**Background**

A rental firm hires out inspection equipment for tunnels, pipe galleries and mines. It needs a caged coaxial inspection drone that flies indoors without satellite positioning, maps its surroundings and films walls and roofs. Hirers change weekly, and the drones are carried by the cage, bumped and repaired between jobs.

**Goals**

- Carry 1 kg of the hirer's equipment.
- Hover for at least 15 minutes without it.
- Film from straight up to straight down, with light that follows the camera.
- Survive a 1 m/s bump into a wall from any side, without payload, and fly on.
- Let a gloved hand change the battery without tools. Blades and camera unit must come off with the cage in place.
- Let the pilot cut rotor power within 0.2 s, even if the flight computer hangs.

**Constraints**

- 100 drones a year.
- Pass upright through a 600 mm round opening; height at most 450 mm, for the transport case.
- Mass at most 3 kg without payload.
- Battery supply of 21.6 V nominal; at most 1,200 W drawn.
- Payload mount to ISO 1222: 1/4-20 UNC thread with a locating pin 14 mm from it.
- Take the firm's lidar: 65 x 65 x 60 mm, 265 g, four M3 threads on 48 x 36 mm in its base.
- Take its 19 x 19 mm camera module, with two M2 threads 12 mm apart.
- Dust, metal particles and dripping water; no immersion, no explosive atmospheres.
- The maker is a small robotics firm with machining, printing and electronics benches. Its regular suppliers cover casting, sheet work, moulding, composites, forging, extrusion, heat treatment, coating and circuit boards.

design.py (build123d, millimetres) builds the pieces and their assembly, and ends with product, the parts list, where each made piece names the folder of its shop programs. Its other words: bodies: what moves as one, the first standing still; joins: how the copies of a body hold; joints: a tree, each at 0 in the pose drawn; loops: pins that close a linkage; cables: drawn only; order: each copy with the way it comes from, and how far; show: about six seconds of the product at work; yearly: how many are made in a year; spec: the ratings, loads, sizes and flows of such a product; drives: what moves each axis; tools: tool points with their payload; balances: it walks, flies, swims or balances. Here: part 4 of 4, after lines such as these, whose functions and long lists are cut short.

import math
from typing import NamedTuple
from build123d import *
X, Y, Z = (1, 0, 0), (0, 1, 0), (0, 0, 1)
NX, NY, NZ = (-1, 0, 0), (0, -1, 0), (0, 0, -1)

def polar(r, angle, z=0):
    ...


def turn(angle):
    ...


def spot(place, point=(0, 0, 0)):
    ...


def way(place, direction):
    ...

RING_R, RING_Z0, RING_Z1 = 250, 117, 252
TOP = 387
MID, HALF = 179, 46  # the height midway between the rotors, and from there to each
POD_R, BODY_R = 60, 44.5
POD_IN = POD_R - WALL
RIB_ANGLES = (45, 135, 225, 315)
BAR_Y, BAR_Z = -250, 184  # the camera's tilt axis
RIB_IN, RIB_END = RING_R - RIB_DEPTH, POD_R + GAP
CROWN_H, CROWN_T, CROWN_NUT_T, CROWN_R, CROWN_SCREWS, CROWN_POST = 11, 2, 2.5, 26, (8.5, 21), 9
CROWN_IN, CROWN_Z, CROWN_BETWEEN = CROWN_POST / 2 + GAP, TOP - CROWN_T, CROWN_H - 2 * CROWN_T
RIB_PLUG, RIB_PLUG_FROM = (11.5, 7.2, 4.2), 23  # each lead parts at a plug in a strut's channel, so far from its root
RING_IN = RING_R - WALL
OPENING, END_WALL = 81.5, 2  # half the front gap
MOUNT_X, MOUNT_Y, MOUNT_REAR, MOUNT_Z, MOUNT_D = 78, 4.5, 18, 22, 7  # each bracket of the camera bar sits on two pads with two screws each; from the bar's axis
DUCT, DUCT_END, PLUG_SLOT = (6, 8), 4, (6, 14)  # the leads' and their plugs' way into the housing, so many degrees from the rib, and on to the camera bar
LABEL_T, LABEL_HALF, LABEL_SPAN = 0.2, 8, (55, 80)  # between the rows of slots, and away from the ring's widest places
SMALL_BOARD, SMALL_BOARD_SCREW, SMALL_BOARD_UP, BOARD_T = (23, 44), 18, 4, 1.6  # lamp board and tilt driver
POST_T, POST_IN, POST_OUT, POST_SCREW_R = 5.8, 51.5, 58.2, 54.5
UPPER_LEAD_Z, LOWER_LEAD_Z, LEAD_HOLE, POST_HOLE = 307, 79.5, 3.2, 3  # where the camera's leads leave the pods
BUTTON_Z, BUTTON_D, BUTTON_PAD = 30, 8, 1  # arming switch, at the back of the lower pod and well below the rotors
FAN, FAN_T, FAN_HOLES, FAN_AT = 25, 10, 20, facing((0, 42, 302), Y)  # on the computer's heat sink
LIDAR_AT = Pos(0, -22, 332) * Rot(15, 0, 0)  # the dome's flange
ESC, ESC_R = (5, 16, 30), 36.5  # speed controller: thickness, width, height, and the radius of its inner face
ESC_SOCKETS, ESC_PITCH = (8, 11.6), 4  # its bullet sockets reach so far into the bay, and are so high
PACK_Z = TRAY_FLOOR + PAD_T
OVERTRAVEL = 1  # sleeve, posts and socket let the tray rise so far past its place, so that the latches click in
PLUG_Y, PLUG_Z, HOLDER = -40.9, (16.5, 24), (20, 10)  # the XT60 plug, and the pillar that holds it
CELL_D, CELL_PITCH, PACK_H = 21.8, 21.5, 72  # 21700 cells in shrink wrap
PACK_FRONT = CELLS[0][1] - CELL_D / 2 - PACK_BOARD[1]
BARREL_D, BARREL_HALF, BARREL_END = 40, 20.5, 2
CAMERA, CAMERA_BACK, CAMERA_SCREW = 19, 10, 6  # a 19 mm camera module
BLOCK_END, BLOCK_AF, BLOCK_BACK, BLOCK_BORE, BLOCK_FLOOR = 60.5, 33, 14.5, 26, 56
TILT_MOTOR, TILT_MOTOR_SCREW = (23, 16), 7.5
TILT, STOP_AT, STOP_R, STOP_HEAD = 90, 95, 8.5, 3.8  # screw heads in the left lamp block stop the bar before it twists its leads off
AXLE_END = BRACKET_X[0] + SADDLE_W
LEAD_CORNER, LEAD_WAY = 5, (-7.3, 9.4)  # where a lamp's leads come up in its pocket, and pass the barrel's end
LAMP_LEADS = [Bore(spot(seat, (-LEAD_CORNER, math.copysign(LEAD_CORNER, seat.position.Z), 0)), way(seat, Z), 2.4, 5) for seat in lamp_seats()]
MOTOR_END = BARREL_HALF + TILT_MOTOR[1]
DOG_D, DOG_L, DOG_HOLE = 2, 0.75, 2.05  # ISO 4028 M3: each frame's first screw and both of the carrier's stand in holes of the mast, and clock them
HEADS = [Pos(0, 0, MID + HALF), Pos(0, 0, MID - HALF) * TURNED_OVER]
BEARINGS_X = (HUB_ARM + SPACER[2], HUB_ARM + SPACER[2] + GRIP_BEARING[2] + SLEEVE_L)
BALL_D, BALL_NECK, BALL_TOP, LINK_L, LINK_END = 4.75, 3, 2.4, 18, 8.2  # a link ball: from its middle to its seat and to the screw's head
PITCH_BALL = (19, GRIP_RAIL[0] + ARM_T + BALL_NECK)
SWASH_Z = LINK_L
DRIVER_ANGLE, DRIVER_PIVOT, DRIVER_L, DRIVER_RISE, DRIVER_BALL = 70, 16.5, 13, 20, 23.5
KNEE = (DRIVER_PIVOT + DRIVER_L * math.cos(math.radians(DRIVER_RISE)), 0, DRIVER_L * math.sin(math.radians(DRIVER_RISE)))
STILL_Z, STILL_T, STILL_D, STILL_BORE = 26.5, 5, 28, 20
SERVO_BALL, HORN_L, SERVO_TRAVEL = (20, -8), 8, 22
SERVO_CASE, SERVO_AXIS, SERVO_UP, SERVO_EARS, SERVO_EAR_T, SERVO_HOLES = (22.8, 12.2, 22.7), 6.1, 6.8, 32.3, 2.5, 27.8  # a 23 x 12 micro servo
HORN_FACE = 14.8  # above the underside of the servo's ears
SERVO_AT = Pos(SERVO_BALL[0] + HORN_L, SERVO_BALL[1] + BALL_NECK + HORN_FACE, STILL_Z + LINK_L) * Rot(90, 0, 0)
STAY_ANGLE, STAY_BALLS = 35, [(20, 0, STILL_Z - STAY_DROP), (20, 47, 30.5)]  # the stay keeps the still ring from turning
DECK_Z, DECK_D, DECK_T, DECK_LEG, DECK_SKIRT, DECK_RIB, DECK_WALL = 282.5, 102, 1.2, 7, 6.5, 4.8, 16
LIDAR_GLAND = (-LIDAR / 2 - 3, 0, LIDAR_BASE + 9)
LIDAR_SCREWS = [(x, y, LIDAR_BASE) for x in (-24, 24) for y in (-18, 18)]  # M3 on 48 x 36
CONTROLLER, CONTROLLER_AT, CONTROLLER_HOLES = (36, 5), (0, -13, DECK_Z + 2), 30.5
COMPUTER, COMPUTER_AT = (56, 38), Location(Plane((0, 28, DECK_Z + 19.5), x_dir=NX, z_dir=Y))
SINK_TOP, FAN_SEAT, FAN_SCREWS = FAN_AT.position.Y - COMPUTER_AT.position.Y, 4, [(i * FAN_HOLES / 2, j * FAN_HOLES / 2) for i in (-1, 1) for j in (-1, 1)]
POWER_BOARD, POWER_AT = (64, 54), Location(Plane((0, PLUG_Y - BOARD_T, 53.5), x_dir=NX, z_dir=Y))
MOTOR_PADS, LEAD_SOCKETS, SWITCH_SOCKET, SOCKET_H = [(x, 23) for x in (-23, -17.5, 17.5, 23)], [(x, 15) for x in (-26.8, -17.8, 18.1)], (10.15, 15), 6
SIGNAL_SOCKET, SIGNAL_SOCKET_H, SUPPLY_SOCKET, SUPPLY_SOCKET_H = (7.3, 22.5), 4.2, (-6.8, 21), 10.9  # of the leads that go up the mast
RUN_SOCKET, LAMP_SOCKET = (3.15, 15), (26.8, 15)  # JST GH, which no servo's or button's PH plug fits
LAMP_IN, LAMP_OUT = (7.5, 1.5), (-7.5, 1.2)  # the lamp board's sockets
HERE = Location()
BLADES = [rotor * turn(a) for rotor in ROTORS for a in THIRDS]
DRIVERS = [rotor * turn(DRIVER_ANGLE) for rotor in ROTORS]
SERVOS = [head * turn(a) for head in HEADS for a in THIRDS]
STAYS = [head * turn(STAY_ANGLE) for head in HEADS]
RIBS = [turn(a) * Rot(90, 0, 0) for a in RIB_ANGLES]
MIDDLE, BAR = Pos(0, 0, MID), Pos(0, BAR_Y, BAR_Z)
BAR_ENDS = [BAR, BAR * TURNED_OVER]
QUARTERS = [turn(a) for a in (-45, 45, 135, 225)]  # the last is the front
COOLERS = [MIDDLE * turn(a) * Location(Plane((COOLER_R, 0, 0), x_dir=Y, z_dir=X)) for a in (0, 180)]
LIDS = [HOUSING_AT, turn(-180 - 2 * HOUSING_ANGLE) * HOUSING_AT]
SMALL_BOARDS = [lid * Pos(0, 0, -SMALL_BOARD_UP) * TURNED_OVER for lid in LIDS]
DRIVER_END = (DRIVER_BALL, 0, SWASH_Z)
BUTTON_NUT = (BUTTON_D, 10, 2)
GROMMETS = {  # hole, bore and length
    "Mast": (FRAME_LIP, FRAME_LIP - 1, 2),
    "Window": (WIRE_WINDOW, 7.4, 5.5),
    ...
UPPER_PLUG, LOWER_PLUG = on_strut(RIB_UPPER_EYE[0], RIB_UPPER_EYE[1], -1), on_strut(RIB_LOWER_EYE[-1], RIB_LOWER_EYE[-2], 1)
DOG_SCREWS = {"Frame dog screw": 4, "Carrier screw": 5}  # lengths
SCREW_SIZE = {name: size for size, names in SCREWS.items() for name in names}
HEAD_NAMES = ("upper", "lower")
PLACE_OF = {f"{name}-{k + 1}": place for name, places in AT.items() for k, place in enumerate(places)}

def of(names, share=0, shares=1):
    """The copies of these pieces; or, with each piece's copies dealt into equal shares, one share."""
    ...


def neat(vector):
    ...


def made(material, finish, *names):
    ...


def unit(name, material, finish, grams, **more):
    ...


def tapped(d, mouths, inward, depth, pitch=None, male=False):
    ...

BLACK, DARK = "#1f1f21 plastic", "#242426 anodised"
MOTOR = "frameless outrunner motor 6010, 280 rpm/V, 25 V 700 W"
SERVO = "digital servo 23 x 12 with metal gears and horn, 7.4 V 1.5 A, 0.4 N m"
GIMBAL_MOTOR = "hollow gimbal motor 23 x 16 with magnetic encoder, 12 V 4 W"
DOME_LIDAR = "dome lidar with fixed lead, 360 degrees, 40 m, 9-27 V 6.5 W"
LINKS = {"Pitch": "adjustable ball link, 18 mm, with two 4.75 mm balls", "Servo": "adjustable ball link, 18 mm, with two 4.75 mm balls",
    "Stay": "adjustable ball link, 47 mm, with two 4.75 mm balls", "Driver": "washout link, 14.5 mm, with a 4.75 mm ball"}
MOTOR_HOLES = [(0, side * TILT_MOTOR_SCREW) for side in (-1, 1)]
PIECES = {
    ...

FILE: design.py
    **made("aluminium 7075-T6", DARK, "Rib", "Guard rim", "Gap rail", "Splice pin", "Blade grip", "Hub", "Pod frame", "Pitch arm"),
    **made("aluminium 7075-T6", DARK, "Guard panel", "Crown plate", "Crown nut plate", "Skid plate"),
    **made("foam", "black foam", "Pack pad"),
    **made("aluminium 7075-T6", "aluminium", "Still ring", "Turning ring", "Driver arm", "Cover bush"),
    **made("aluminium 6061-T6", DARK, "Motor bell", "Upper post", "Lower post", "Lamp block", "Pivot bracket", "Saddle cap",
        "Cooling plate"),

    **made("aluminium 6061-T6", "aluminium", "Stator carrier", "Stay post", "Motor axle", "Idler axle", "Bearing sleeve"),
    **made("stainless steel 420", "steel", "Mast"),
    **made("alloy steel 42CrMo4", "steel", "Spindle"),
    **made("brass C360", "brass", "Spindle spacer", "Balance weight"),
    **made("FR4", "green plastic", "Power board", "Lamp board"),  # varnished, as are the tilt driver and the boards in the upper pod
    **{name: {"bought": size, "finish": "blackened steel"} for name, size in SCREW_SIZE.items()},
    **{name: unit(f"dog-point set screw M3 x {length}, steel 45H, ISO 4028", "steel", "blackened steel", round(0.04 * length, 2),
        threads=tapped(3, [(0, 0, 0)], Z, length - DOG_L, male=True)) for name, length in DOG_SCREWS.items()},
    "Blade nut": {"bought": "ISO10511 M3"},
    "Spindle washer": {"bought": "ISO7089 M2.5"},
    "Bar insert": {"bought": "INSERT M2.5x4"},
    "Driver pin": {"bought": "ISO2338 2x12"},
    "Spindle pin": unit("hardened dowel pin 2.5 m6 x 10, steel, ISO 8734", "steel", "steel", 0.38),
    "Rotor bearing inner": {"bought": "BEARING 6801"},
    "Rotor bearing outer": {"bought": "BEARING 6801"},
    "Grip bearing inner": unit("ball bearing MR84ZZ, 4 x 8 x 3", "steel", "steel", 0.2),
    "Grip bearing outer": unit("ball bearing MR84ZZ, 4 x 8 x 3", "steel", "steel", 0.4),
    "Tilt bearing inner": unit("ball bearing MR128ZZ, 8 x 12 x 3.5", "steel", "steel", 0.4),
    "Tilt bearing outer": unit("ball bearing MR128ZZ, 8 x 12 x 3.5", "steel", "steel", 0.6),
    "Swash bearing inner": unit("ball bearing 6705ZZ, 25 x 32 x 4", "steel", "steel", 2.7),
    "Swash bearing outer": unit("ball bearing 6705ZZ, 25 x 32 x 4", "steel", "steel", 4.3),
    "Thrust bearing cage": unit("thrust ball bearing F4-8M, 4 x 8 x 3.5", "steel", "steel", 0.5),
    "Thrust bearing race": unit("thrust ball bearing F4-8M, 4 x 8 x 3.5", "steel", "steel", 0.3),
    "Swash ball": unit("spherical plain bearing GE12C, 12 x 22 x 10", "steel", "steel", 8),
    "Swash seat": unit("spherical plain bearing GE12C, 12 x 22 x 10", "steel", "steel", 7),
    "Rotor shim": unit("shim ring 12 x 18 x 0.5, steel, DIN 988", "steel", "steel", 0.6),
    "Thrust shim": unit("shim ring 6 x 8 x 0.3, steel", "steel", "steel", 0.05),
    "Rotor circlip": unit("shaft circlip DIN 471 12 x 1, groove 11.5 x 1.1", "spring steel", "blackened steel", 0.5, flexible=True),
    "Damper": unit("rotor head damper 4 x 7 x 3, NBR 90 Shore", "rubber NBR", "black rubber", 0.1),
    **{f"{kind} grommet": unit(f"sleeve grommet, {bore} bore, for a {hole} hole", "PA6" if kind == "Axle" else "rubber NBR", "black rubber", 0.05)
        for kind, (hole, bore, _) in GROMMETS.items()},
    "Rib grommet": unit("edge grommet strip for 1.5 sheet, 10 long", "rubber NBR", "black rubber", 0.05),
    "Rib plug": unit("in-line plug and socket, 1.25 pitch, 4 ways, 1 A", "PA6", "black plastic", 0.3),
    "Warning label": unit("printed self-adhesive label 109 x 16: keep hands off until the rotors rest, release the arming button before carrying", "PC", "yellow plastic", 0.4),
    **{f"{kind} link": unit(name, "PA6", BLACK, 0.6 if kind == "Stay" else 0.3) for kind, name in LINKS.items()},
    **{f"{kind} ball": unit(name, "stainless steel", "steel", 0.3) for kind, name in LINKS.items()},
    "Motor stator": unit(MOTOR, "steel", "copper", 102),
    "Motor magnet ring": unit(MOTOR, "steel", "steel", 46),
    "Speed controller": unit("brushless speed controller, sensorless, with 3.5 mm bullet sockets, 6S 25 V 35 A", "FR4", "black plastic", 10),
    "Servo": unit(SERVO, "aluminium", "black plastic", 16),
    "Servo horn": unit(SERVO, "aluminium", "aluminium", 2, threads=tapped(2, [(-HORN_L, 0, HORN_FACE)], NZ, 3)),
    "Lidar": unit(DOME_LIDAR, "aluminium", DARK, 225, threads=tapped(3, LIDAR_SCREWS, Z, 5)),
    "Lidar dome": unit(DOME_LIDAR, "PC", "#1747a6 plastic", 40),
    "Flight controller": unit("flight controller 30.5 x 30.5 with inertial units, barometer and servo outputs, 12 V 2 W", "FR4", "black plastic", 10),
    "Computer": unit("mapping computer module on its carrier, with heat sink and current-limited ports, 12 V 8 W", "FR4", "black paint", 42,
        threads=tapped(2, [(*at, SINK_TOP) for at in FAN_SCREWS], NZ, 6)),
    "Fan": unit("fan 25 x 25 x 10, 12 V 0.6 W", "PBT-GF30", "black plastic", 6),
    "Radio": unit("radio link for control and video, 2.4 GHz, with built-in aerials and a normally open run contact, 12 V 3 W", "FR4", "black plastic", 14),
    "Stop receiver": unit("stop receiver, 868 MHz, with built-in aerial, watchdog input and a normally open run contact, 12 V 0.3 W", "FR4", "black plastic", 3),
    "Tilt driver": unit("gimbal motor driver with encoder input, 12 V 1.5 A", "FR4", "black plastic", 5),
    "Arming button": unit("push button M8, latching, 24 V 0.5 A", "aluminium", DARK, 2, threads=tapped(BUTTON_D, [(0, 0, 0)], NZ, 9, 0.75, True)),
    "Button nut": unit("panel nut M8 x 0.75", "brass", "steel", 0.6, threads=tapped(BUTTON_D, [(0, 0, 0)], Z, BUTTON_NUT[2], 0.75)),
    "Battery": unit("lithium-ion pack 6S2P of 21700 cells, 21.6 V 10 Ah 70 A, with 60 A fuse, protection board and thermistor", "steel", "#2a5db0 plastic", 870),
    "Battery socket": unit("XT60PW-M board socket, 60 A", "PA6", "yellow plastic", 4),
    "Battery plug": unit("XT60 plug on the pack's lead, 60 A", "PA6", "yellow plastic", 4),
    "Camera": unit("4K camera module 19 x 19 with lens, 12 V 2 W", "aluminium", "black plastic", 12,
        threads=tapped(2, [(0, CAMERA_BACK, z) for z in (-CAMERA_SCREW, CAMERA_SCREW)], NY, 4)),
    "Window": unit("coated cover glass 12.6 x 12.6 x 0.8", "glass", "clear", 0.3),
    "Emitter": unit("COB LED, 11.6 across, 3 V 0.7 A 2 W", "aluminium", "#f0d832 plastic", 0.3),
    "Tilt motor rotor": unit(GIMBAL_MOTOR, "aluminium", DARK, 9, threads=tapped(2, [(*at, 0) for at in MOTOR_HOLES], Z, 3.7)),
    "Tilt motor stator": unit(GIMBAL_MOTOR, "aluminium", DARK, 13, threads=tapped(2, [(*at, TILT_MOTOR[1]) for at in MOTOR_HOLES], NZ, 4)),
}

BODIES, JOINTS, LOOPS, DRIVES = {"frame": of("Mast")}, [], [], []


def joint(name, kind, on, moves, members, frame, at, axis, **more):
    BODIES[moves] = members
    JOINTS.append({"name": name, "type": kind, "on": on, "moves": moves, "at": neat(spot(frame, at)), "axis": neat(way(frame, axis)), **more})


def ball_loop(a, b, frame, at):
    LOOPS.append({"between": [a, b], "type": "ball", "at": neat(spot(frame, at)), "axis": neat(way(frame, Z))})


# At 4500 rpm the blades stand at 10 degrees, and the servos add or take 12; the controller keeps each swashplate in its range.
# Hovering asks 0.5 N m of each motor and about 600 W of the pack, which lasts some 20 minutes; with 1 kg more it asks 0.7 N m.
# At 1 N m the rotors lift 56 N.
for h, side in enumerate(HEAD_NAMES):
    head, rotor, still, turning = HEADS[h], f"{side} rotor", f"{side} still ring", f"{side} turning ring"
    middle = (0, 0, SWASH_Z)
    joint(rotor, "hinge", "frame", rotor, of("Motor bell, Motor magnet ring, Rotor bearing outer, Hub, Hub screw, Damper, Spindle, Spindle pin, Balance weight, Weight screw, Spindle spacer, Grip bearing inner, Thrust bearing race, Spindle washer, Spindle screw", h, 2), head, (0, 0, 0), Z)
    DRIVES.append({"joint": rotor, "by": of("Motor stator, Motor magnet ring", h, 2), "rated": 0.72, "peak": 1, "speed": 4500 * 6})
    joint(f"{side} collective", "slide", "frame", f"{side} swash ball", of("Swash ball", h, 2), head, middle, Z, range=[-3, 3])
    joint(f"{side} cyclic", "ball", f"{side} swash ball", still, of("Swash seat, Still ring, Swash bearing inner", h, 2) + of("Stay ball, Stay ball screw", 2 * h, 4),
        head, middle, Z, range=[-10, 10])
    joint(f"{side} swash turn", "hinge", still, turning, of("Turning ring, Swash bearing outer, Driver ball, Driver ball screw", h, 2), head, middle, Z)
    joint(f"{side} driver pivot", "hinge", rotor, f"{side} driver arm", of("Driver arm, Driver pin", h, 2), DRIVERS[h], (DRIVER_PIVOT, 0, 0), Y)
    joint(f"{side} driver knee", "hinge", f"{side} driver arm", f"{side} driver link", of("Driver link", h, 2), DRIVERS[h], KNEE, Y)
    ball_loop(f"{side} driver link", turning, DRIVERS[h], DRIVER_END)
    joint(f"{side} stay", "ball", "frame", f"{side} stay link", of("Stay link", h, 2), STAYS[h], STAY_BALLS[1], Vector(STAY_BALLS[0]) - Vector(STAY_BALLS[1]))
    ball_loop(f"{side} stay link", still, STAYS[h], STAY_BALLS[0])
    for k in range(3):
        n, grip, horn = 3 * h + k, f"{side} grip {k + 1}", f"{side} horn {k + 1}"
        members = of("Blade grip, Grip bearing outer, Bearing sleeve, Thrust shim, Thrust bearing cage, Pitch arm, Arm screw, Blade bolt, Blade nut", n, 6)
        joint(f"{side} pitch {k + 1}", "hinge", rotor, grip, members + of(f"{side.title()} blade", k, 3) + of("Pitch ball, Pitch ball screw", 2 * n, 12), BLADES[n],
            (BEARINGS_X[1], 0, 0), X)
        joint(f"{side} pitch link {k + 1}", "ball", grip, f"{side} pitch link {k + 1}", of("Pitch link", n, 6), BLADES[n], (*PITCH_BALL, 0), Z)
        ball_loop(f"{side} pitch link {k + 1}", turning, BLADES[n], (*PITCH_BALL, SWASH_Z))
        BODIES[turning] += of("Pitch ball, Pitch ball screw", 2 * n + 1, 12)
        joint(f"{side} servo {k + 1}", "hinge", "frame", horn, of("Servo horn", n, 6) + of("Servo ball, Servo ball screw", 2 * n, 12), SERVOS[n] * SERVO_AT,
            (0, 0, SERVO_UP + 2), Z, range=[-SERVO_TRAVEL, SERVO_TRAVEL])
        DRIVES.append({"joint": f"{side} servo {k + 1}", "by": of("Servo, Servo horn", n, 6), "rated": 0.13, "peak": 0.4, "speed": 850})
        joint(f"{side} servo link {k + 1}", "ball", horn, f"{side} servo link {k + 1}", of("Servo link", n, 6), SERVOS[n], (*SERVO_BALL, STILL_Z + LINK_L), NZ)
        ball_loop(f"{side} servo link {k + 1}", still, SERVOS[n], (*SERVO_BALL, STILL_Z))
        BODIES[still] += of("Servo ball, Servo ball screw", 2 * n + 1, 12)

joint("camera tilt", "hinge", "frame", "camera", of("Camera barrel, Barrel cap, Barrel screw, Camera, Camera screw, Window, Lamp block, Block screw, Emitter, Tilt motor rotor, Tilt rotor screw, Tilt bearing outer") + of("Lamp grommet") + ["Stop screw-1"], BAR, (0, 0, 0), X, range=[-TILT, TILT])
DRIVES.append({"joint": "camera tilt", "by": of("Tilt motor stator, Tilt motor rotor"), "rated": 0.03, "peak": 0.05, "speed": 90})


def joined(kind, many, hosts):
    """Deals the first copies out evenly among the second."""
    return [[copy, hosts[k * len(hosts) // len(many)], kind] for k, copy in enumerate(many)]


# Every machine screw that has no lock nut takes thread-locker.
JOINS = [
    *joined("glue", of("Motor magnet ring"), of("Motor bell")),  # heat-proof epoxy
    # retaining compound
    *joined("glue", of("Rotor bearing outer"), ["Motor bell-1", "Hub-1", "Motor bell-2", "Hub-2"]),
    *joined("glue", of("Swash seat"), of("Still ring")),
    *joined("glue", of("Swash bearing inner"), of("Still ring")),
    *joined("glue", of("Swash bearing outer"), of("Turning ring")),
    *joined("glue", of("Driver pin"), of("Driver arm")),
    *joined("glue", of("Tilt bearing outer"), of("Lamp block")),
    *joined("press", of("Grip bearing outer"), of("Blade grip")),  # a push fit: the grip's lip and the thrust bearing shut them in
    *joined("press", of("Damper"), of("Hub")),
    *joined("clamp", of("Saddle cap"), of("Motor axle, Idler axle")),
    *joined("press", of("Spindle pin"), of("Hub")),
    # polyurethane, which gives as plastic and metal move
    *joined("glue", of("Guard rim"), of("Guard panel")),
    *[[rail, panel, "glue"] for rail in of("Gap rail") for panel in of("Right panel, Left panel")],
    # silicone, which lets go for a repair
    *joined("glue", of("Upper lead cover, Lower lead cover"), ["Rib-3", "Rib-4", "Rib-3"]),
    *joined("glue", of("Rib plug"), ["Rib-3", "Rib-4", "Rib-3"]),  # by its socket half
    *joined("press", of("Rib grommet"), of("Rib")[2:]),
    *joined("press", of("Bar insert"), of("Right panel, Left panel")),  # knurled, and melted in
    *joined("press", of("Mast grommet"), of("Pod frame")),
    *joined("press", of("Window grommet"), of("Stator carrier")),
    *joined("press", of("Post grommet"), ["Upper post-3", "Upper post-4", "Lower post-3"]),
    *joined("press", of("Bracket grommet"), of("Pivot bracket")),
    *joined("glue", of("Axle grommet"), of("Motor axle, Idler axle")),  # nylon, so that the leads slip as they twist
    *joined("press", of("Lamp grommet"), of("Lamp block")),
    *joined("glue", of("Emitter"), of("Lamp block")),  # heat-conducting epoxy
    *joined("glue", of("Speed controller"), of("Cooling plate")),  # heat-conducting tape
    ["Radio-1", "Sensor deck-1", "glue"],  # foam tape
    ["Stop receiver-1", "Sensor deck-1", "glue"],  # foam tape
    *joined("glue", of("Warning label"), of("Guard panel")),  # self-adhesive
    ["Window-1", "Camera barrel-1", "glue"],
    ["Battery socket-1", "Power board-1", "solder"],
    # pack, plug and tray are changed as one
    ["Battery-1", "Battery tray-1", "glue"],
    ["Pack pad-1", "Battery tray-1", "glue"],
    ["Skid plate-1", "Battery tray-1", "glue"],
    ["Battery plug-1", "Battery tray-1", "glue"],
    ["Battery tray-1", "Lower sleeve-1", "snap"],
]


def first(*names):
    return [{"put": list(names)}]


def put(names, frame, come, travel):
    """These copies in one step, from a way that is given in this frame."""
    return [{"put": names, "from": neat(way(frame, come)), "travel": travel}]


def fit(names, travel=20, come=Z):
    """Each copy along its own axis; those that come the same way go in one step."""
    steps = {}
    for name in names:
        steps.setdefault(tuple(neat(way(PLACE_OF[name], come))), []).append(name)
    return [{"put": together, "from": list(come), "travel": travel} for come, together in steps.items()]


def around(names, travel, *then, outward=None):
    """Each copy on its own: back along its axis, and then clear by moves that are given outward from the mast, sideways and up."""
    steps = []
    for name in names:
        place = PLACE_OF[name]
        frame = outward or turn(math.degrees(math.atan2(place.position.Y, place.position.X)))
        steps.append({"put": [name], "path": [neat(way(place, (0, 0, travel))), *[neat(way(frame, move)) for move in then]]})
    return steps


def aside(name, steps, frame, come, travel):
    return [{"group": name, "steps": steps}] + put([f"@{name}"], frame, come, travel)


def grip_steps(n):
    blade = BLADES[n]
    steps = first(*of("Blade grip", n, 6))
    steps += put(of("Grip bearing inner, Grip bearing outer", 2 * n, 12), blade, X, 45) + fit(of("Bearing sleeve", n, 6), 45)
    steps += put(of("Grip bearing inner, Grip bearing outer", 2 * n + 1, 12), blade, X, 45) + fit(of("Thrust shim", n, 6), 45)
    steps += put(of("Thrust bearing cage, Thrust bearing race", n, 6), blade, X, 45)
    spindle = first(*of("Spindle", n, 6)) + fit(of("Damper", n, 6), 25) + fit(of("Spindle spacer", n, 6), 25)
    steps += aside(f"spindle {n + 1}", spindle, blade, NX, 30) + fit(of("Spindle washer", n, 6), 30) + fit(of("Spindle screw", n, 6), 30)
    return steps + fit(of("Pitch arm", n, 6)) + fit(of("Arm screw", n, 6))


def motor_steps():
    """All leads are fed out through the sleeve's windows first, and each speed controller is plugged to its own outside."""
    steps = [step for h in (0, 1) for step in fit(of("Motor stator", h, 2), 90) + fit(of("Stator screw", h, 2), 90)]
    for k in (0, 1):
        steps += aside(f"speed controller {k + 1}", first(*of("Cooling plate", k, 2)) + fit(of("Speed controller", k, 2), 20, NZ), COOLERS[k], Z, 25)
    return steps + fit(of("Cooling plate screw"))


def rotor_steps(h):
    side, head = HEAD_NAMES[h], HEADS[h]
    bell = first(*of("Motor bell", h, 2)) + put(of("Rotor bearing inner, Rotor bearing outer", 2 * h, 4), head, NZ, 20) + fit(of("Motor magnet ring", h, 2), 20, NZ)
    steps = aside(f"{side} bell", bell, head, Z, 90) + fit(of("Middle cap", h, 2), 90) + fit(of("Middle cap screw", h, 2))
    hub = first(*of("Hub", h, 2)) + put(of("Rotor bearing inner, Rotor bearing outer", 2 * h + 1, 4), head, Z, 20)
    steps += aside(f"{side} hub", hub, head, Z, 70) + fit(of("Hub screw", h, 2), 70) + fit(of("Rotor shim", h, 2), 45) + fit(of("Rotor circlip", h, 2), 45)
    steps += put(of("Driver arm", h, 2), DRIVERS[h], X, 30) + fit(of("Driver pin", 2 * h, 4), 16, NZ)
    for n in range(3 * h, 3 * h + 3):
        steps += aside(f"grip {n + 1}", grip_steps(n), BLADES[n], X, 40) + fit(of("Spindle pin", n, 6), 11)
    return steps + fit(of("Balance weight", h, 2), 55) + fit(of("Weight screw", h, 2), 55)


def swash_steps(h):
    head = HEADS[h]
    steps = first(*of("Still ring", h, 2)) + put(of("Swash ball, Swash seat", h, 2), head, NZ, 20)
    steps += put(of("Swash bearing inner, Swash bearing outer", h, 2), head, NZ, 20) + fit(of("Turning ring", h, 2), 20, NZ)
    steps += put(of("Driver link, Driver ball", h, 2), DRIVERS[h], NY, 30) + fit(of("Driver ball screw", h, 2), 30)
    for n in range(3 * h, 3 * h + 3):
        steps += put(of("Pitch link, Pitch ball", n, 6), BLADES[n], Y, 8) + fit(of("Pitch ball screw", 2 * n + 1, 12), 9)
    return steps


def deck_steps():
    steps = first("Sensor deck-1") + fit(of("Flight controller"), 50) + fit(of("Controller screw"), 50) + fit(of("Computer"), 30) + fit(of("Computer screw"), 30)
    return steps + fit(of("Fan")) + fit(of("Fan screw")) + fit(of("Radio")) + fit(of("Stop receiver"), 10)


def lidar_steps():
    """Once the mast's leads are plugged into the flight controller."""
    lidar = first("Lidar foot-1") + put(of("Lidar, Lidar dome"), LIDAR_AT, Z, 20) + fit(of("Lidar screw"), 35)
    return aside("lidar", lidar, HERE, Z, 45) + fit(of("Lidar foot screw"), 70)


def control_steps(h):
    side, head = HEAD_NAMES[h], HEADS[h]
    steps = first(*of("Pod frame", h, 2)) + fit(of("Mast grommet", h, 2))
    for n in range(3 * h, 3 * h + 3):
        servo = first(*of("Servo mount", n, 6)) + put(of("Servo, Servo horn", n, 6), SERVOS[n], NY, 25) + fit(of("Servo screw", n, 6))
        servo += put(of("Servo link, Servo ball", n, 6), SERVOS[n], NY, 10) + fit(of("Servo ball screw", 2 * n, 12), 12)
        steps += aside(f"servo {n + 1}", servo, head, Z, 35)
    steps += fit(of("Mount screw", h, 2), 25) + aside(f"{side} swashplate", swash_steps(h), head, NZ, 25)
    for n in range(3 * h, 3 * h + 3):
        steps += fit(of("Servo ball screw", 2 * n + 1, 12), 9)
    steps += fit(of("Stay post", h, 2), 45, NZ) + fit(of("Stay post screw", h, 2))
    steps += put(of("Stay link, Stay ball", h, 2), STAYS[h], X, 8) + fit(of("Stay ball screw", h, 2), 9)
    if h == 0:
        steps += aside("deck", deck_steps(), head, Z, 25) + fit(of("Deck screw"), 45)
    else:
        board = first("Board bracket-1") + fit(of("Power board")) + fit(of("Battery socket")) + fit(of("Power board screw"))
        steps += aside("power", board, head, Z, 25) + fit(of("Bracket screw"), 45)
    return steps + fit(of(("Upper bowl", "Lower cap")[h]), 45, NZ) + fit(of("Cover bush", h, 2), 25, NZ)


def head_steps(h):
    steps = aside(f"{HEAD_NAMES[h]} controls", control_steps(h), HEADS[h], Z, 55) + fit(of("Frame dog screw, Mast screw", h, 2), 60)
    for n in range(3 * h, 3 * h + 3):
        steps += fit(of("Pitch ball screw", 2 * n, 12), 9)
    return steps + fit(of("Driver pin", 2 * h + 1, 4), 13, NZ)


def pod_steps():
    """The short leads in the front posts are plugged into the computer before the cap goes on, and into the power board through the empty pack bay."""
    upper = first("Upper sleeve-1") + fit(of("Upper post", 1, 2), 60, Y) + fit(of("Upper sleeve screw", 1, 2)) + fit(of("Post grommet")[:2], 12, NZ)
    lower = first("Lower sleeve-1") + [{"put": [post], "path": [neat(way(rib, (-10.4, 0, 0))), [0, 0, 100]]} for post, rib in zip(of("Lower post"), RIBS)]
    lower += fit(of("Lower sleeve screw")) + fit(of("Post grommet")[2:], 12, NZ)
    lower += fit(of("Arming button")) + fit(of("Button nut"))
    steps = aside("upper pod", upper, HERE, Z, 105) + fit(of("Upper post", 0, 2), 60, Y) + around(of("Post screw", 0, 2), 24, (300, 0, 0))
    steps += aside("lower pod", lower, HERE, NZ, 80) + around(of("Post screw", 1, 2), 24, (300, 0, 0))
    return steps + fit(of("Upper cap"), 60) + fit(of("Cap screw"), 50)


def front_panel_steps(k):
    return first(*of(("Right panel", "Left panel")[k])) + fit(of("Bar insert", k, 2))


def lid_steps(k):
    """Once the leads from the rib and the camera bar are plugged into its board."""
    lid = first(*of("Housing lid", k, 2)) + fit(of(("Tilt driver", "Lamp board")[k])) + fit(of("Small board screw", k, 2))
    return [{"group": f"lid {k + 1}", "steps": lid}, {"put": [f"@lid {k + 1}"], "path": [neat(way(LIDS[k], (0, 0, 40))), [0, 0, 300]]}] + fit(of("Lid screw", k, 2))


def rib_steps(k):
    """The front ribs take their leads and plugs on the bench, before the covers go in."""
    steps = first(*of("Rib", k, 4)) + put(of("Splice pin", k, 4), RIBS[k], Z, 30)
    if k >= 2:
        steps += fit(of("Rib grommet", k - 2, 2), 10, NX) + fit([f"Rib plug-{k - 1}"], 15, NY) + put(of("Upper lead cover", k - 2, 2), RIBS[k], polar(1, 240), 15)
    return steps + (fit(["Rib plug-3"], 15, Y) + put(of("Lower lead cover"), RIBS[k], polar(1, 120), 15) if k == 2 else [])


def cage_steps():
    steps = [step for k in range(4) for step in aside(f"rib {k + 1}", rib_steps(k), RIBS[k], X, 260)] + fit(of("Lug screw"))
    steps += [{"put": of("Crown nut plate"), "path": [[0, 0, -12], [0, 300, 0]]}] + fit(of("Crown plate")) + fit(of("Crown screw"))
    for k in range(3):
        guard = first(*of("Guard panel", k, 3)) + fit(of("Guard rim", k, 3)) + fit(of("Warning label", k, 3), 20, polar(1, sum(LABEL_SPAN) / 2))
        steps += aside(f"guard {k + 1}", guard, QUARTERS[k], polar(1, 45), 100)
    front = first("Gap rail-2") + aside("right front", front_panel_steps(0), HERE, Z, 20) + aside("left front", front_panel_steps(1), HERE, Z, 20)
    return steps + aside("front", front + fit(["Gap rail-1"]), HERE, NY, 100) + fit(of("Rim screw"))


def camera_steps():
    def lamps(k):
        return first(*of("Lamp block", k, 2)) + fit(of("Lamp grommet", k, 2)) + fit(of("Emitter", k, 2)) + put(of("Tilt bearing inner, Tilt bearing outer", k, 2),
            BAR_ENDS[k], NX, 45)

    steps = first("Camera barrel-1") + put(of("Tilt motor rotor, Tilt motor stator"), BAR, X, 20) + fit(of("Tilt rotor screw"), 50)
    steps += aside("motor axle", first("Motor axle-1") + fit(["Axle grommet-1"]), BAR, X, 20) + fit(of("Tilt stator screw"), 40) + aside("right lamps", lamps(0), BAR, X,
        55) + fit(of("Block screw", 0, 2), 50)
    steps += put(of("Camera"), BAR, NX, 35) + fit(of("Camera screw")) + fit(of("Window"))
    idler = first("Idler axle-1") + fit(["Axle grommet-2"]) + fit(of("Stop screw")[1:])
    left = lamps(1) + fit(["Stop screw-1"], 45) + aside("idler", idler, BAR_ENDS[1], NX, 50) + fit(of("Barrel cap"), 20, NX) + fit(of("Block screw", 1, 2))
    steps += aside("left lamps", left, BAR, NX, 20) + fit(of("Barrel screw"), 55) + fit(of("Pivot bracket"), 30, Y) + fit(of("Bracket grommet"), 12) + fit(of("Saddle cap"),
        25, NY) + fit(of("Saddle screw"), 25)
    return steps + fit(of("Back shield"), 25, Y) + fit(of("Shield screw"), 35)


# With the cage on, pack, hatch, lids, speed controllers, blades and camera bar come off; so does the upper cap, after the hatch: it is lifted 35 and drawn forward.
# Motors and upper servos are reached with the cage off; its leads part at the three plugs in the front ribs.
ORDER = first("Mast-1") + fit(of("Stator carrier"), 120) + fit(of("Carrier screw")) + fit(of("Window grommet")) + fit(of("Middle sleeve"), 115) + fit(of("Spoke screw"), 100)
ORDER += motor_steps() + rotor_steps(0) + rotor_steps(1) + head_steps(0) + head_steps(1) + lidar_steps() + pod_steps()
ORDER += fit(of("Upper blade, Lower blade"), 30, X) + around(of("Blade bolt"), 18, (300, 0, 0)) + around(of("Blade nut"), 7, (300, 0, 0)) + cage_steps()
ORDER += aside("camera bar", camera_steps(), HERE, NY, 60) + around(of("Bar screw"), 14, (80, 0, 0), outward=turn(-90)) + lid_steps(0) + lid_steps(1)
ORDER += [{"put": of("Pod hatch"), "path": [[0, 100, 0], [0, 0, 150]]}] + around(of("Upper sleeve screw", 0, 2), 60, (0, 50, 0), (0, 0, 150))
ORDER += aside("pack", first("Battery tray-1") + fit(of("Skid plate"), 20, NZ) + fit(of("Pack pad"), 80) + fit(of("Battery"), 80) + fit(of("Battery plug"), 20, Y), HERE, NZ, 80)


def cable(d, finish, *corners, turning=False):
    """Runs straight between its corners, (x, y, z) or (x, y, z, radius). turning: it ends in the camera bar, and turns with it."""
    return cores(d, [finish], *corners, turning=turning)[0]


def cores(d, finishes, *corners, turning=False):
    """A lead of several wires, which lie side by side round its way."""
    spread = d / 2 / math.sin(math.pi / len(finishes)) if finishes[1:] else 0
    points = [Vector(*corner[:3]) for corner in corners]
    legs = [(b - a).normalized() for a, b in zip(points, points[1:])]
    across = Plane(points[0], z_dir=legs[0]).x_dir * spread
    through = [(points[0], legs[0], across)]
    for corner, point, before, after in zip(corners[1:], points[1:], legs, legs[1:]):
        reach = (corner[3] if len(corner) > 3 else BEND * d + spread) * math.tan(math.radians(before.get_angle(after)) / 2)
        through.append((point - before * reach, before, across))
        across = across - (before + after) * (across.dot(after) / (1 + before.dot(after)))
        through.append((point + after * reach, after, across))
    through.append((points[-1], legs[-1], across))
    through = [this for this, following in zip(through, through[1:]) if (this[0] - following[0]).length > 0.4] + through[-1:]

    def place(at, along, across, angle):
        body = "camera" if turning and (at - BAR.position).length < BLOCK_FLOOR - 5 else "frame"
        return [body, neat(at + across * math.cos(angle) + along.cross(across) * math.sin(angle)), neat(along)]

    return [{"d": d, "finish": finish, "through": [place(*point, math.tau * k / len(finishes)) for point in through]} for k, finish in enumerate(finishes)]


def seen_in(frame, *corners):
    return [(*spot(frame, corner[:3]), *corner[3:]) for corner in corners]


def other_side(corners):
    return [(-x, *rest) for x, *rest in corners]


def on_power_board(at, up):
    return spot(POWER_AT, (*at, BOARD_T + up))


BEND, RED, SHEATH = 3.1, "red rubber", "black rubber"
PAIR = [RED, SHEATH]
THREE, FOUR = [*PAIR, "white rubber"], [*PAIR, "white rubber", "yellow rubber"]  # supply, return and signals
SEVEN = [*FOUR, *["blue rubber"] * 3]  # an encoder's four wires and three phases
EIGHT = [SHEATH, SHEATH, *["white rubber"] * 6]
LAMP_WIRES, RUN_WIRES = ["yellow rubber", SHEATH, "blue rubber"], ["yellow rubber"] * 2
OVER_PACK = PACK_Z + PACK_H + OVERTRAVEL + 1.7
BAY_LEVELS = (0.1, -2.3, -4.7)  # of the leads that pass under the middle sleeve's spokes
UNDER_DECK, LEAD_R, CONTROLLER_BACK = DECK_Z - 2.9, RIB_IN + 2.5, CONTROLLER_AT[1] + CONTROLLER[0] / 2
LOWER_ROW, UPPER_ROW = CONTROLLER_AT[2] + 4.5, CONTROLLER_AT[2] + 8  # of the flight controller's sockets
FRONT_RIB, RIGHT_END = turn(RIB_ANGLES[3]), BAR_ENDS[0]


def up_to_controller(x, y, z, row):
    """From under the deck, up through its window and forward into a socket."""
    return (x, y, z), (x, y, row), (x, CONTROLLER_BACK, row)


def servo_lead(n, *onward):
    x = SERVO_AT.position.X + SERVO_AXIS - SERVO_CASE[0]
    return cores(0.8, THREE, *seen_in(SERVOS[n], (x, 23.5, 45), (x - 6.6, 23.5, 45), (x - 6.6, 17, MID - HALF - OVER_PACK)), *onward)


def into_socket(socket, height, straight=8):
    return on_power_board(socket, height + straight), on_power_board(socket, height)


def slack_loop(k, side, row):
    """An S in the middle body's bay, into a speed controller's socket: it lets the controller out by 25."""
    level, z = BAY_LEVELS[row], (1 - row) * ESC_PITCH
    return seen_in(MIDDLE * turn(180 * k), (12, side * 37, level), (33, side * 24, level), (21.3, side * 15.2, level), (21.3, side * ESC_PITCH, z),
        (ESC_R - ESC_SOCKETS[0], side * ESC_PITCH, z))


def phase_lead(k, row):
    side, angle = 1 - 2 * k, 60 + 10 * (row if k == 0 else 2 - row)
    return cable(2.3, SHEATH, *seen_in(MIDDLE * turn(180 * k), polar(18, angle, side * 6.5), polar(21, angle, side * 4.2)), *slack_loop(k, 1, row))


def supply_lead(k, row, pad):
    """From its pad on the power board, up the mast and out by a window."""
    side = 1 - 2 * k
    x, y = side * (1.25 - 2.5 * row), -side * 2.65
    return cable(2.3, PAIR[1 - row], *into_socket(pad, 0, 10)[::-1], (side * 7 + 2 * x, -10, OVER_PACK), (x, y, OVER_PACK), (x, y, MID + 1.8), (x, -side * 13, MID + 1.8),
        *slack_loop(k, -1, row))


def throttle_lead(k, x):
    y = (2 * k - 1) * 3.4
    return cores(0.5, THREE[1:], *slack_loop(k, -1, 2)[::-1], (0, 7 * y, MID + 3), (0, y, MID + 2.6), (0, y, 276), *up_to_controller(x, 18, 276, UPPER_ROW))


def plug_end(plug, end):
    """A straight run into one end of a plug in the right front rib."""
    return seen_in(RIBS[3] * plug, *[(end * (RIB_PLUG[0] / 2 + off), 0, RIB_PLUG[2] / 2) for off in (5, 0)])


def along_ring(z, last):
    """Out of the mouth of a front rib's channel, round the grommet on its cheek, and through the duct into the housing."""
    side, duct = math.copysign(1, z - BAR_Z), RING_IN - DUCT[0] / 2
    leave = seen_in(FRONT_RIB, (LEAD_R, 0, z + side * 5), (RIB_IN - 2.2, -0.5, z), (RIB_IN - 2.2, -6.5, z))
    return [*leave, *[polar(duct, a, z) for a in (-48.2, -55, -61.5)], *last]


UPPER_TAIL = seen_in(FRONT_RIB, (POST_IN - 1.8, 0, UPPER_LEAD_Z), (POD_R + 7.5, 0, UPPER_LEAD_Z)) + plug_end(UPPER_PLUG, -1)
LOWER_TAIL = seen_in(FRONT_RIB, (POST_IN - 16, 0, LOWER_LEAD_Z), (POD_R + 8, 0, LOWER_LEAD_Z)) + plug_end(LOWER_PLUG, -1)
UPPER_WAY = plug_end(UPPER_PLUG, 1)[::-1] + seen_in(FRONT_RIB, (141.5, 0, 354, 20), (193.5, 0, 320.5, 250), (LEAD_R, 0, 283.2, 56))
LOWER_WAY = plug_end(LOWER_PLUG, 1)[::-1] + seen_in(FRONT_RIB, (148, 0, 29.5, 28), (LEAD_R, 0, 88.5, 54))
BESIDE_LIDAR = UPPER_TAIL[0][0] - 0.6, UPPER_TAIL[0][1] + 0.6, UPPER_LEAD_Z


def into_axle(z, end):
    """From the housing through its end wall, the bracket and the hollow axle."""
    return seen_in(RIGHT_END, (OPENING + 8, MOUNT_Y, z), (AXLE_END + 3, MOUNT_Y - 0.1, z), (AXLE_END + 0.4, 0.4, z), (BLOCK_FLOOR, 0, z), (end, 0, z))


def lamp_lead(k, hole):
    """From the end of the lamps' cable in the left block, tacked along the wall of the bore, and up beside its emitter."""
    frame, side = BAR_ENDS[k], math.copysign(1, spot(BAR_ENDS[k], hole.at)[2] - BAR_Z)
    mouth, out = Vector(spot(frame, hole.at)), Vector(way(frame, hole.out))
    foot = mouth - out * 3.9
    rail = (BAR_Y + LEAD_WAY[0], BAR_Z + side * LEAD_WAY[1])
    if k == 0:
        way_there = [(LAMP_SPLICE + 6, BAR_Y - 1, BAR_Z - 1.2), (-BARREL_HALF - 4, *rail), (BARREL_HALF + 2, *rail), (foot.X + 0.3, *rail)]
    else:
        way_there = [(LAMP_SPLICE + 3, BAR_Y - 1, BAR_Z - 1.2), (mouth.X + 2, BAR_Y - 3, BAR_Z + side * 3), tuple(foot - out)]
    return cores(0.55, PAIR, (LAMP_SPLICE, BAR_Y, BAR_Z - 1.2), *way_there, tuple(mouth + out * 0.4), turning=True)


LAMP_SPLICE = -48

# Rails. Pack: 21.6 V, 28 A in the hover and 56 A at full thrust, through its fuse and protection board, the XT60 plug and the power board's shunts.
#   21.6 V behind the motor switch: each speed controller by two 16 AWG wires through the mast, 27 A peak; three phase leads from it to its motor.
#   21.6 V behind a 4 A fuse each: the three converters. Behind a 1 A fuse: the lamp board by the left front rib; two strings of four emitters, 0.56 A each.
#   12 V, 5 A: flight controller, radio, stop receiver and computer; from the computer's current-limited ports lidar, fan, camera and tilt driver; 2.2 A in all.
#   7.4 V, 5 A, twice: the three servos of each head, 4.5 A stalled.
# In the mast, three 20 AWG wires take 12 V, the upper 7.4 V and their return up. Eight thin ones take the readings of current and pack voltage up, and the lower
# servos' pulses and the lamps' dimming down. A pair of their own runs from the power board through the stop receiver's run contact to the radio's.
# The motor switch is two MOSFETs on the power board. They conduct only while the arming button is latched in and radio and stop receiver hold their run contacts shut. The pilot's
# stop, a dead radio, a loose plug or a broken wire opens that loop and cuts the drives within 0.1 s, without the flight controller; on a lost link the radio holds
# it for 10 s, in which the flight controller lands, as it does on a low pack. Button and pack are handled only with the rotors at rest.
# The stop receiver has a band of its own. Without its link it holds its contact only while the flight controller's main program sends it a pulse.
# The tilt motor's three phases and its encoder's four wires run to the tilt driver, which the computer commands.
# The camera bar's three leads unplug behind the housings' lids, two at their boards and the camera's in line, and their plugs pass the end walls' slots.
# Each also parts at the plug in its rib's strut, so that a rib or the whole cage comes off with the pods shut.
# The 16 AWG wires are soldered to the power board through the bracket's window, and take their bullets once they are through the mast; the thin leads
# through mast and posts are threaded with their crimp contacts bare, which are then clicked into their plugs.
CABLES = [
    *[cable(4, finish, (x, PLUG_Y + 4.2, PLUG_Z[0]), (x, PLUG_Y + 4.2, 0.8, 12), (x, PACK_FRONT, PACK_Z + 0.9)) for x, finish in zip((3.6, -3.6), PAIR)],
    *[supply_lead(k, row, pad) for k, pads in enumerate((MOTOR_PADS[:2], MOTOR_PADS[:1:-1])) for row, pad in enumerate(pads)],

    *[phase_lead(k, row) for k in (0, 1) for row in range(3)],
    *throttle_lead(0, -3),
    *throttle_lead(1, 2.4),
    *cores(0.7, EIGHT, *into_socket(SIGNAL_SOCKET, SIGNAL_SOCKET_H)[::-1], (-2, -16, OVER_PACK), (0, 0, OVER_PACK), (0, 0, 276), *up_to_controller(0, 18, 276, UPPER_ROW)),
    *[cable(1.5, finish, *into_socket((SUPPLY_SOCKET[0] + k * 3.96, SUPPLY_SOCKET[1]), SUPPLY_SOCKET_H, 4)[::-1], (9 - 1.6 * k, -15, OVER_PACK), (x, -1.55 * k, OVER_PACK),
        (x, -1.55 * k, UNDER_DECK), *up_to_controller(2 + 1.6 * k, 12, UNDER_DECK, LOWER_ROW)) for k, x, finish in zip((-1, 0, 1), (3.5, 3.9, 3.5), (RED, RED, SHEATH))],
    *cores(0.6, RUN_WIRES, *into_socket(RUN_SOCKET, SIGNAL_SOCKET_H)[::-1], (-3.7, -19, OVER_PACK), (-3.7, 0, OVER_PACK), (-3.7, 0, 278.2), (15, 18, 278.2), (15, 18, 290.6),
        (20, 21, 290.6), (34, 21, 290.6), (34, 12, 290.6)),
    *cores(0.6, RUN_WIRES, (34, 12, 292.6), (34, 18.8, 292.6), (39, 18.8, 292.6), (39, 16, 292.6)),  # from the stop receiver on to the radio's run contact
    *cores(0.6, THREE, (11.8, CONTROLLER_BACK, UPPER_ROW), (11.8, 10, UPPER_ROW), (11.8, 20.8, 294.7), (34, 20.8, 294.7), (34, 12, 294.7)),  # the stop receiver's supply and pulse
    *servo_lead(0, (6.7, 12, LOWER_ROW), (6.7, CONTROLLER_BACK, LOWER_ROW)),
    *servo_lead(1, (-8, -2, UNDER_DECK), *up_to_controller(-8, 12, UNDER_DECK, LOWER_ROW)),
    *servo_lead(2, *up_to_controller(10.3, 12, UNDER_DECK, LOWER_ROW)),
    *servo_lead(3, (21, 8, OVER_PACK), (21, -17, OVER_PACK), *into_socket(LEAD_SOCKETS[1], SOCKET_H)),
    *servo_lead(4, (11, -10, OVER_PACK), (26, -17, OVER_PACK), *into_socket(LEAD_SOCKETS[0], SOCKET_H)),
    *servo_lead(5, (-7, -16, OVER_PACK), *into_socket(LEAD_SOCKETS[2], SOCKET_H)),
    cable(3.5, SHEATH, spot(LIDAR_AT, LIDAR_GLAND), (-50.6, -15.3, 307), (-50.6, 12, 307), (-38, 32, 307), (-27.5, 32, 307)),
    *cores(0.8, FOUR, (-9, CONTROLLER_BACK, UPPER_ROW), (-9, COMPUTER_AT.position.Y, UPPER_ROW)),
    *cores(0.8, FOUR, (41, 16, 296), (41, 32, 296), (27.5, 32, 296)),
    *cores(0.8, FOUR, (41, 16, UPPER_ROW), (41, 20.8, UPPER_ROW), (9, 20.8, UPPER_ROW), (9, CONTROLLER_BACK, UPPER_ROW)),  # the radio's commands
    *cores(0.6, PAIR, *seen_in(FAN_AT, (0, FAN / 2, 2), (0, 24.7, 2), (0, 24.7, 6 - SINK_TOP))),
    *cores(0.6, PAIR, (0, POD_R - 9, BUTTON_Z), (0, 48, BUTTON_Z), (0, 48, BUTTON_Z + 8), (0, POD_IN - 3, BUTTON_Z + 13), (0, POD_IN - 3, OVER_PACK),
        (-12, 30, OVER_PACK), (-12, -17, OVER_PACK), *into_socket(SWITCH_SOCKET, SOCKET_H)),
    # the tilt driver's supply and commands, and the tilt motor's cable
    *cores(0.9, THREE, (27.5, 32, UPPER_LEAD_Z), (BESIDE_LIDAR[0], 32, UPPER_LEAD_Z), BESIDE_LIDAR, *UPPER_TAIL[1:]),
    *cores(0.9, THREE, *UPPER_WAY, *along_ring(BAR_Z + 1, seen_in(SMALL_BOARDS[0], (-10, -1, 3.7)))),
    *cores(0.7, SEVEN, *seen_in(SMALL_BOARDS[0], (7.5, 0, 5.5), (7.5, 0, 12)), *into_axle(0, MOTOR_END)),
    # the camera's cable, the lamp board's supply, and the lamps' cable
    *cores(0.8, FOUR, *other_side([(27.5, 32, 297), (BESIDE_LIDAR[0], 32, 297), (BESIDE_LIDAR[0] + 0.5, -20, 297), (BESIDE_LIDAR[0], -28, UPPER_LEAD_Z), BESIDE_LIDAR,
        *UPPER_TAIL[1:]])),
    *cores(0.8, FOUR, *other_side([*UPPER_WAY, *along_ring(BAR_Z + 1, [polar(247.5, -63.5, BAR_Z + 3), polar(257.5, -66, BAR_Z + 2),
        *seen_in(RIGHT_END, (OPENING + 6, MOUNT_Y, 1.1)), *into_axle(1.1, 30)[1:]]), (CAMERA / 2, BAR_Y + 3, BAR_Z + 1.1)]), turning=True),
    *cores(0.9, LAMP_WIRES, *into_socket(LAMP_SOCKET, SIGNAL_SOCKET_H, 9)[::-1], *other_side(LOWER_TAIL)),
    *cores(0.9, LAMP_WIRES, *other_side([*LOWER_WAY, *along_ring(BAR_Z - 1, [])]), spot(SMALL_BOARDS[1], (LAMP_IN[0] + 2.5, LAMP_IN[1], 3.7))),
    *cores(0.75, PAIR * 2, *seen_in(SMALL_BOARDS[1], (*LAMP_OUT, 5.8), (*LAMP_OUT, 12)), *other_side(into_axle(-1.2, -LAMP_SPLICE)), turning=True),
    *[core for k in (0, 1) for hole in LAMP_LEADS for core in lamp_lead(k, hole)],
]


def servos(*angles):
    return {f"{side} servo {k + 1}": sign * angle for side, sign in zip(HEAD_NAMES, (1, -1)) for k, angle in enumerate(angles)}


def rotors(angle):
    return {f"{side} rotor": angle for side in HEAD_NAMES}


product = {
    "name": "Caged coaxial inspection drone",
    "yearly": 100,
    "pieces": PIECES,
    "bodies": BODIES,
    "joins": JOINS,
    "joints": JOINTS,
    "loops": LOOPS,
    "drives": DRIVES,
    "tools": [{"on": "Crown nut plate-1", "at": [0, 0, CROWN_Z + CROWN_T], "payload_kg": 1}, {"on": "Camera barrel-1", "at": [0, BAR_Y, BAR_Z], "payload_kg": 0.03}],
    "balances": True,
    "cables": CABLES,
    "order": ORDER,
    "show": [
        {"move": {**rotors(360), **servos(15, 15, 15)}, "seconds": 1.5},
        {"light": True, "seconds": 0.3},
        {"move": {**rotors(1080), **servos(18, -9, -9), "camera tilt": 80}, "seconds": 1.5, "steady": True},
        {"move": {**rotors(1800), **servos(-9, 18, -9), "camera tilt": -80}, "seconds": 1.7, "steady": True},
        {"move": {**rotors(2160), **servos(0, 0, 0), "camera tilt": 0}, "seconds": 1.2},
    ],
    "spec": {"size": [2 * RING_R, None, TOP], "grams": 3000, "volts": 21.6, "watts": 1200, "mates": [["Crown nut plate-1", "1/4-20"]]},
}
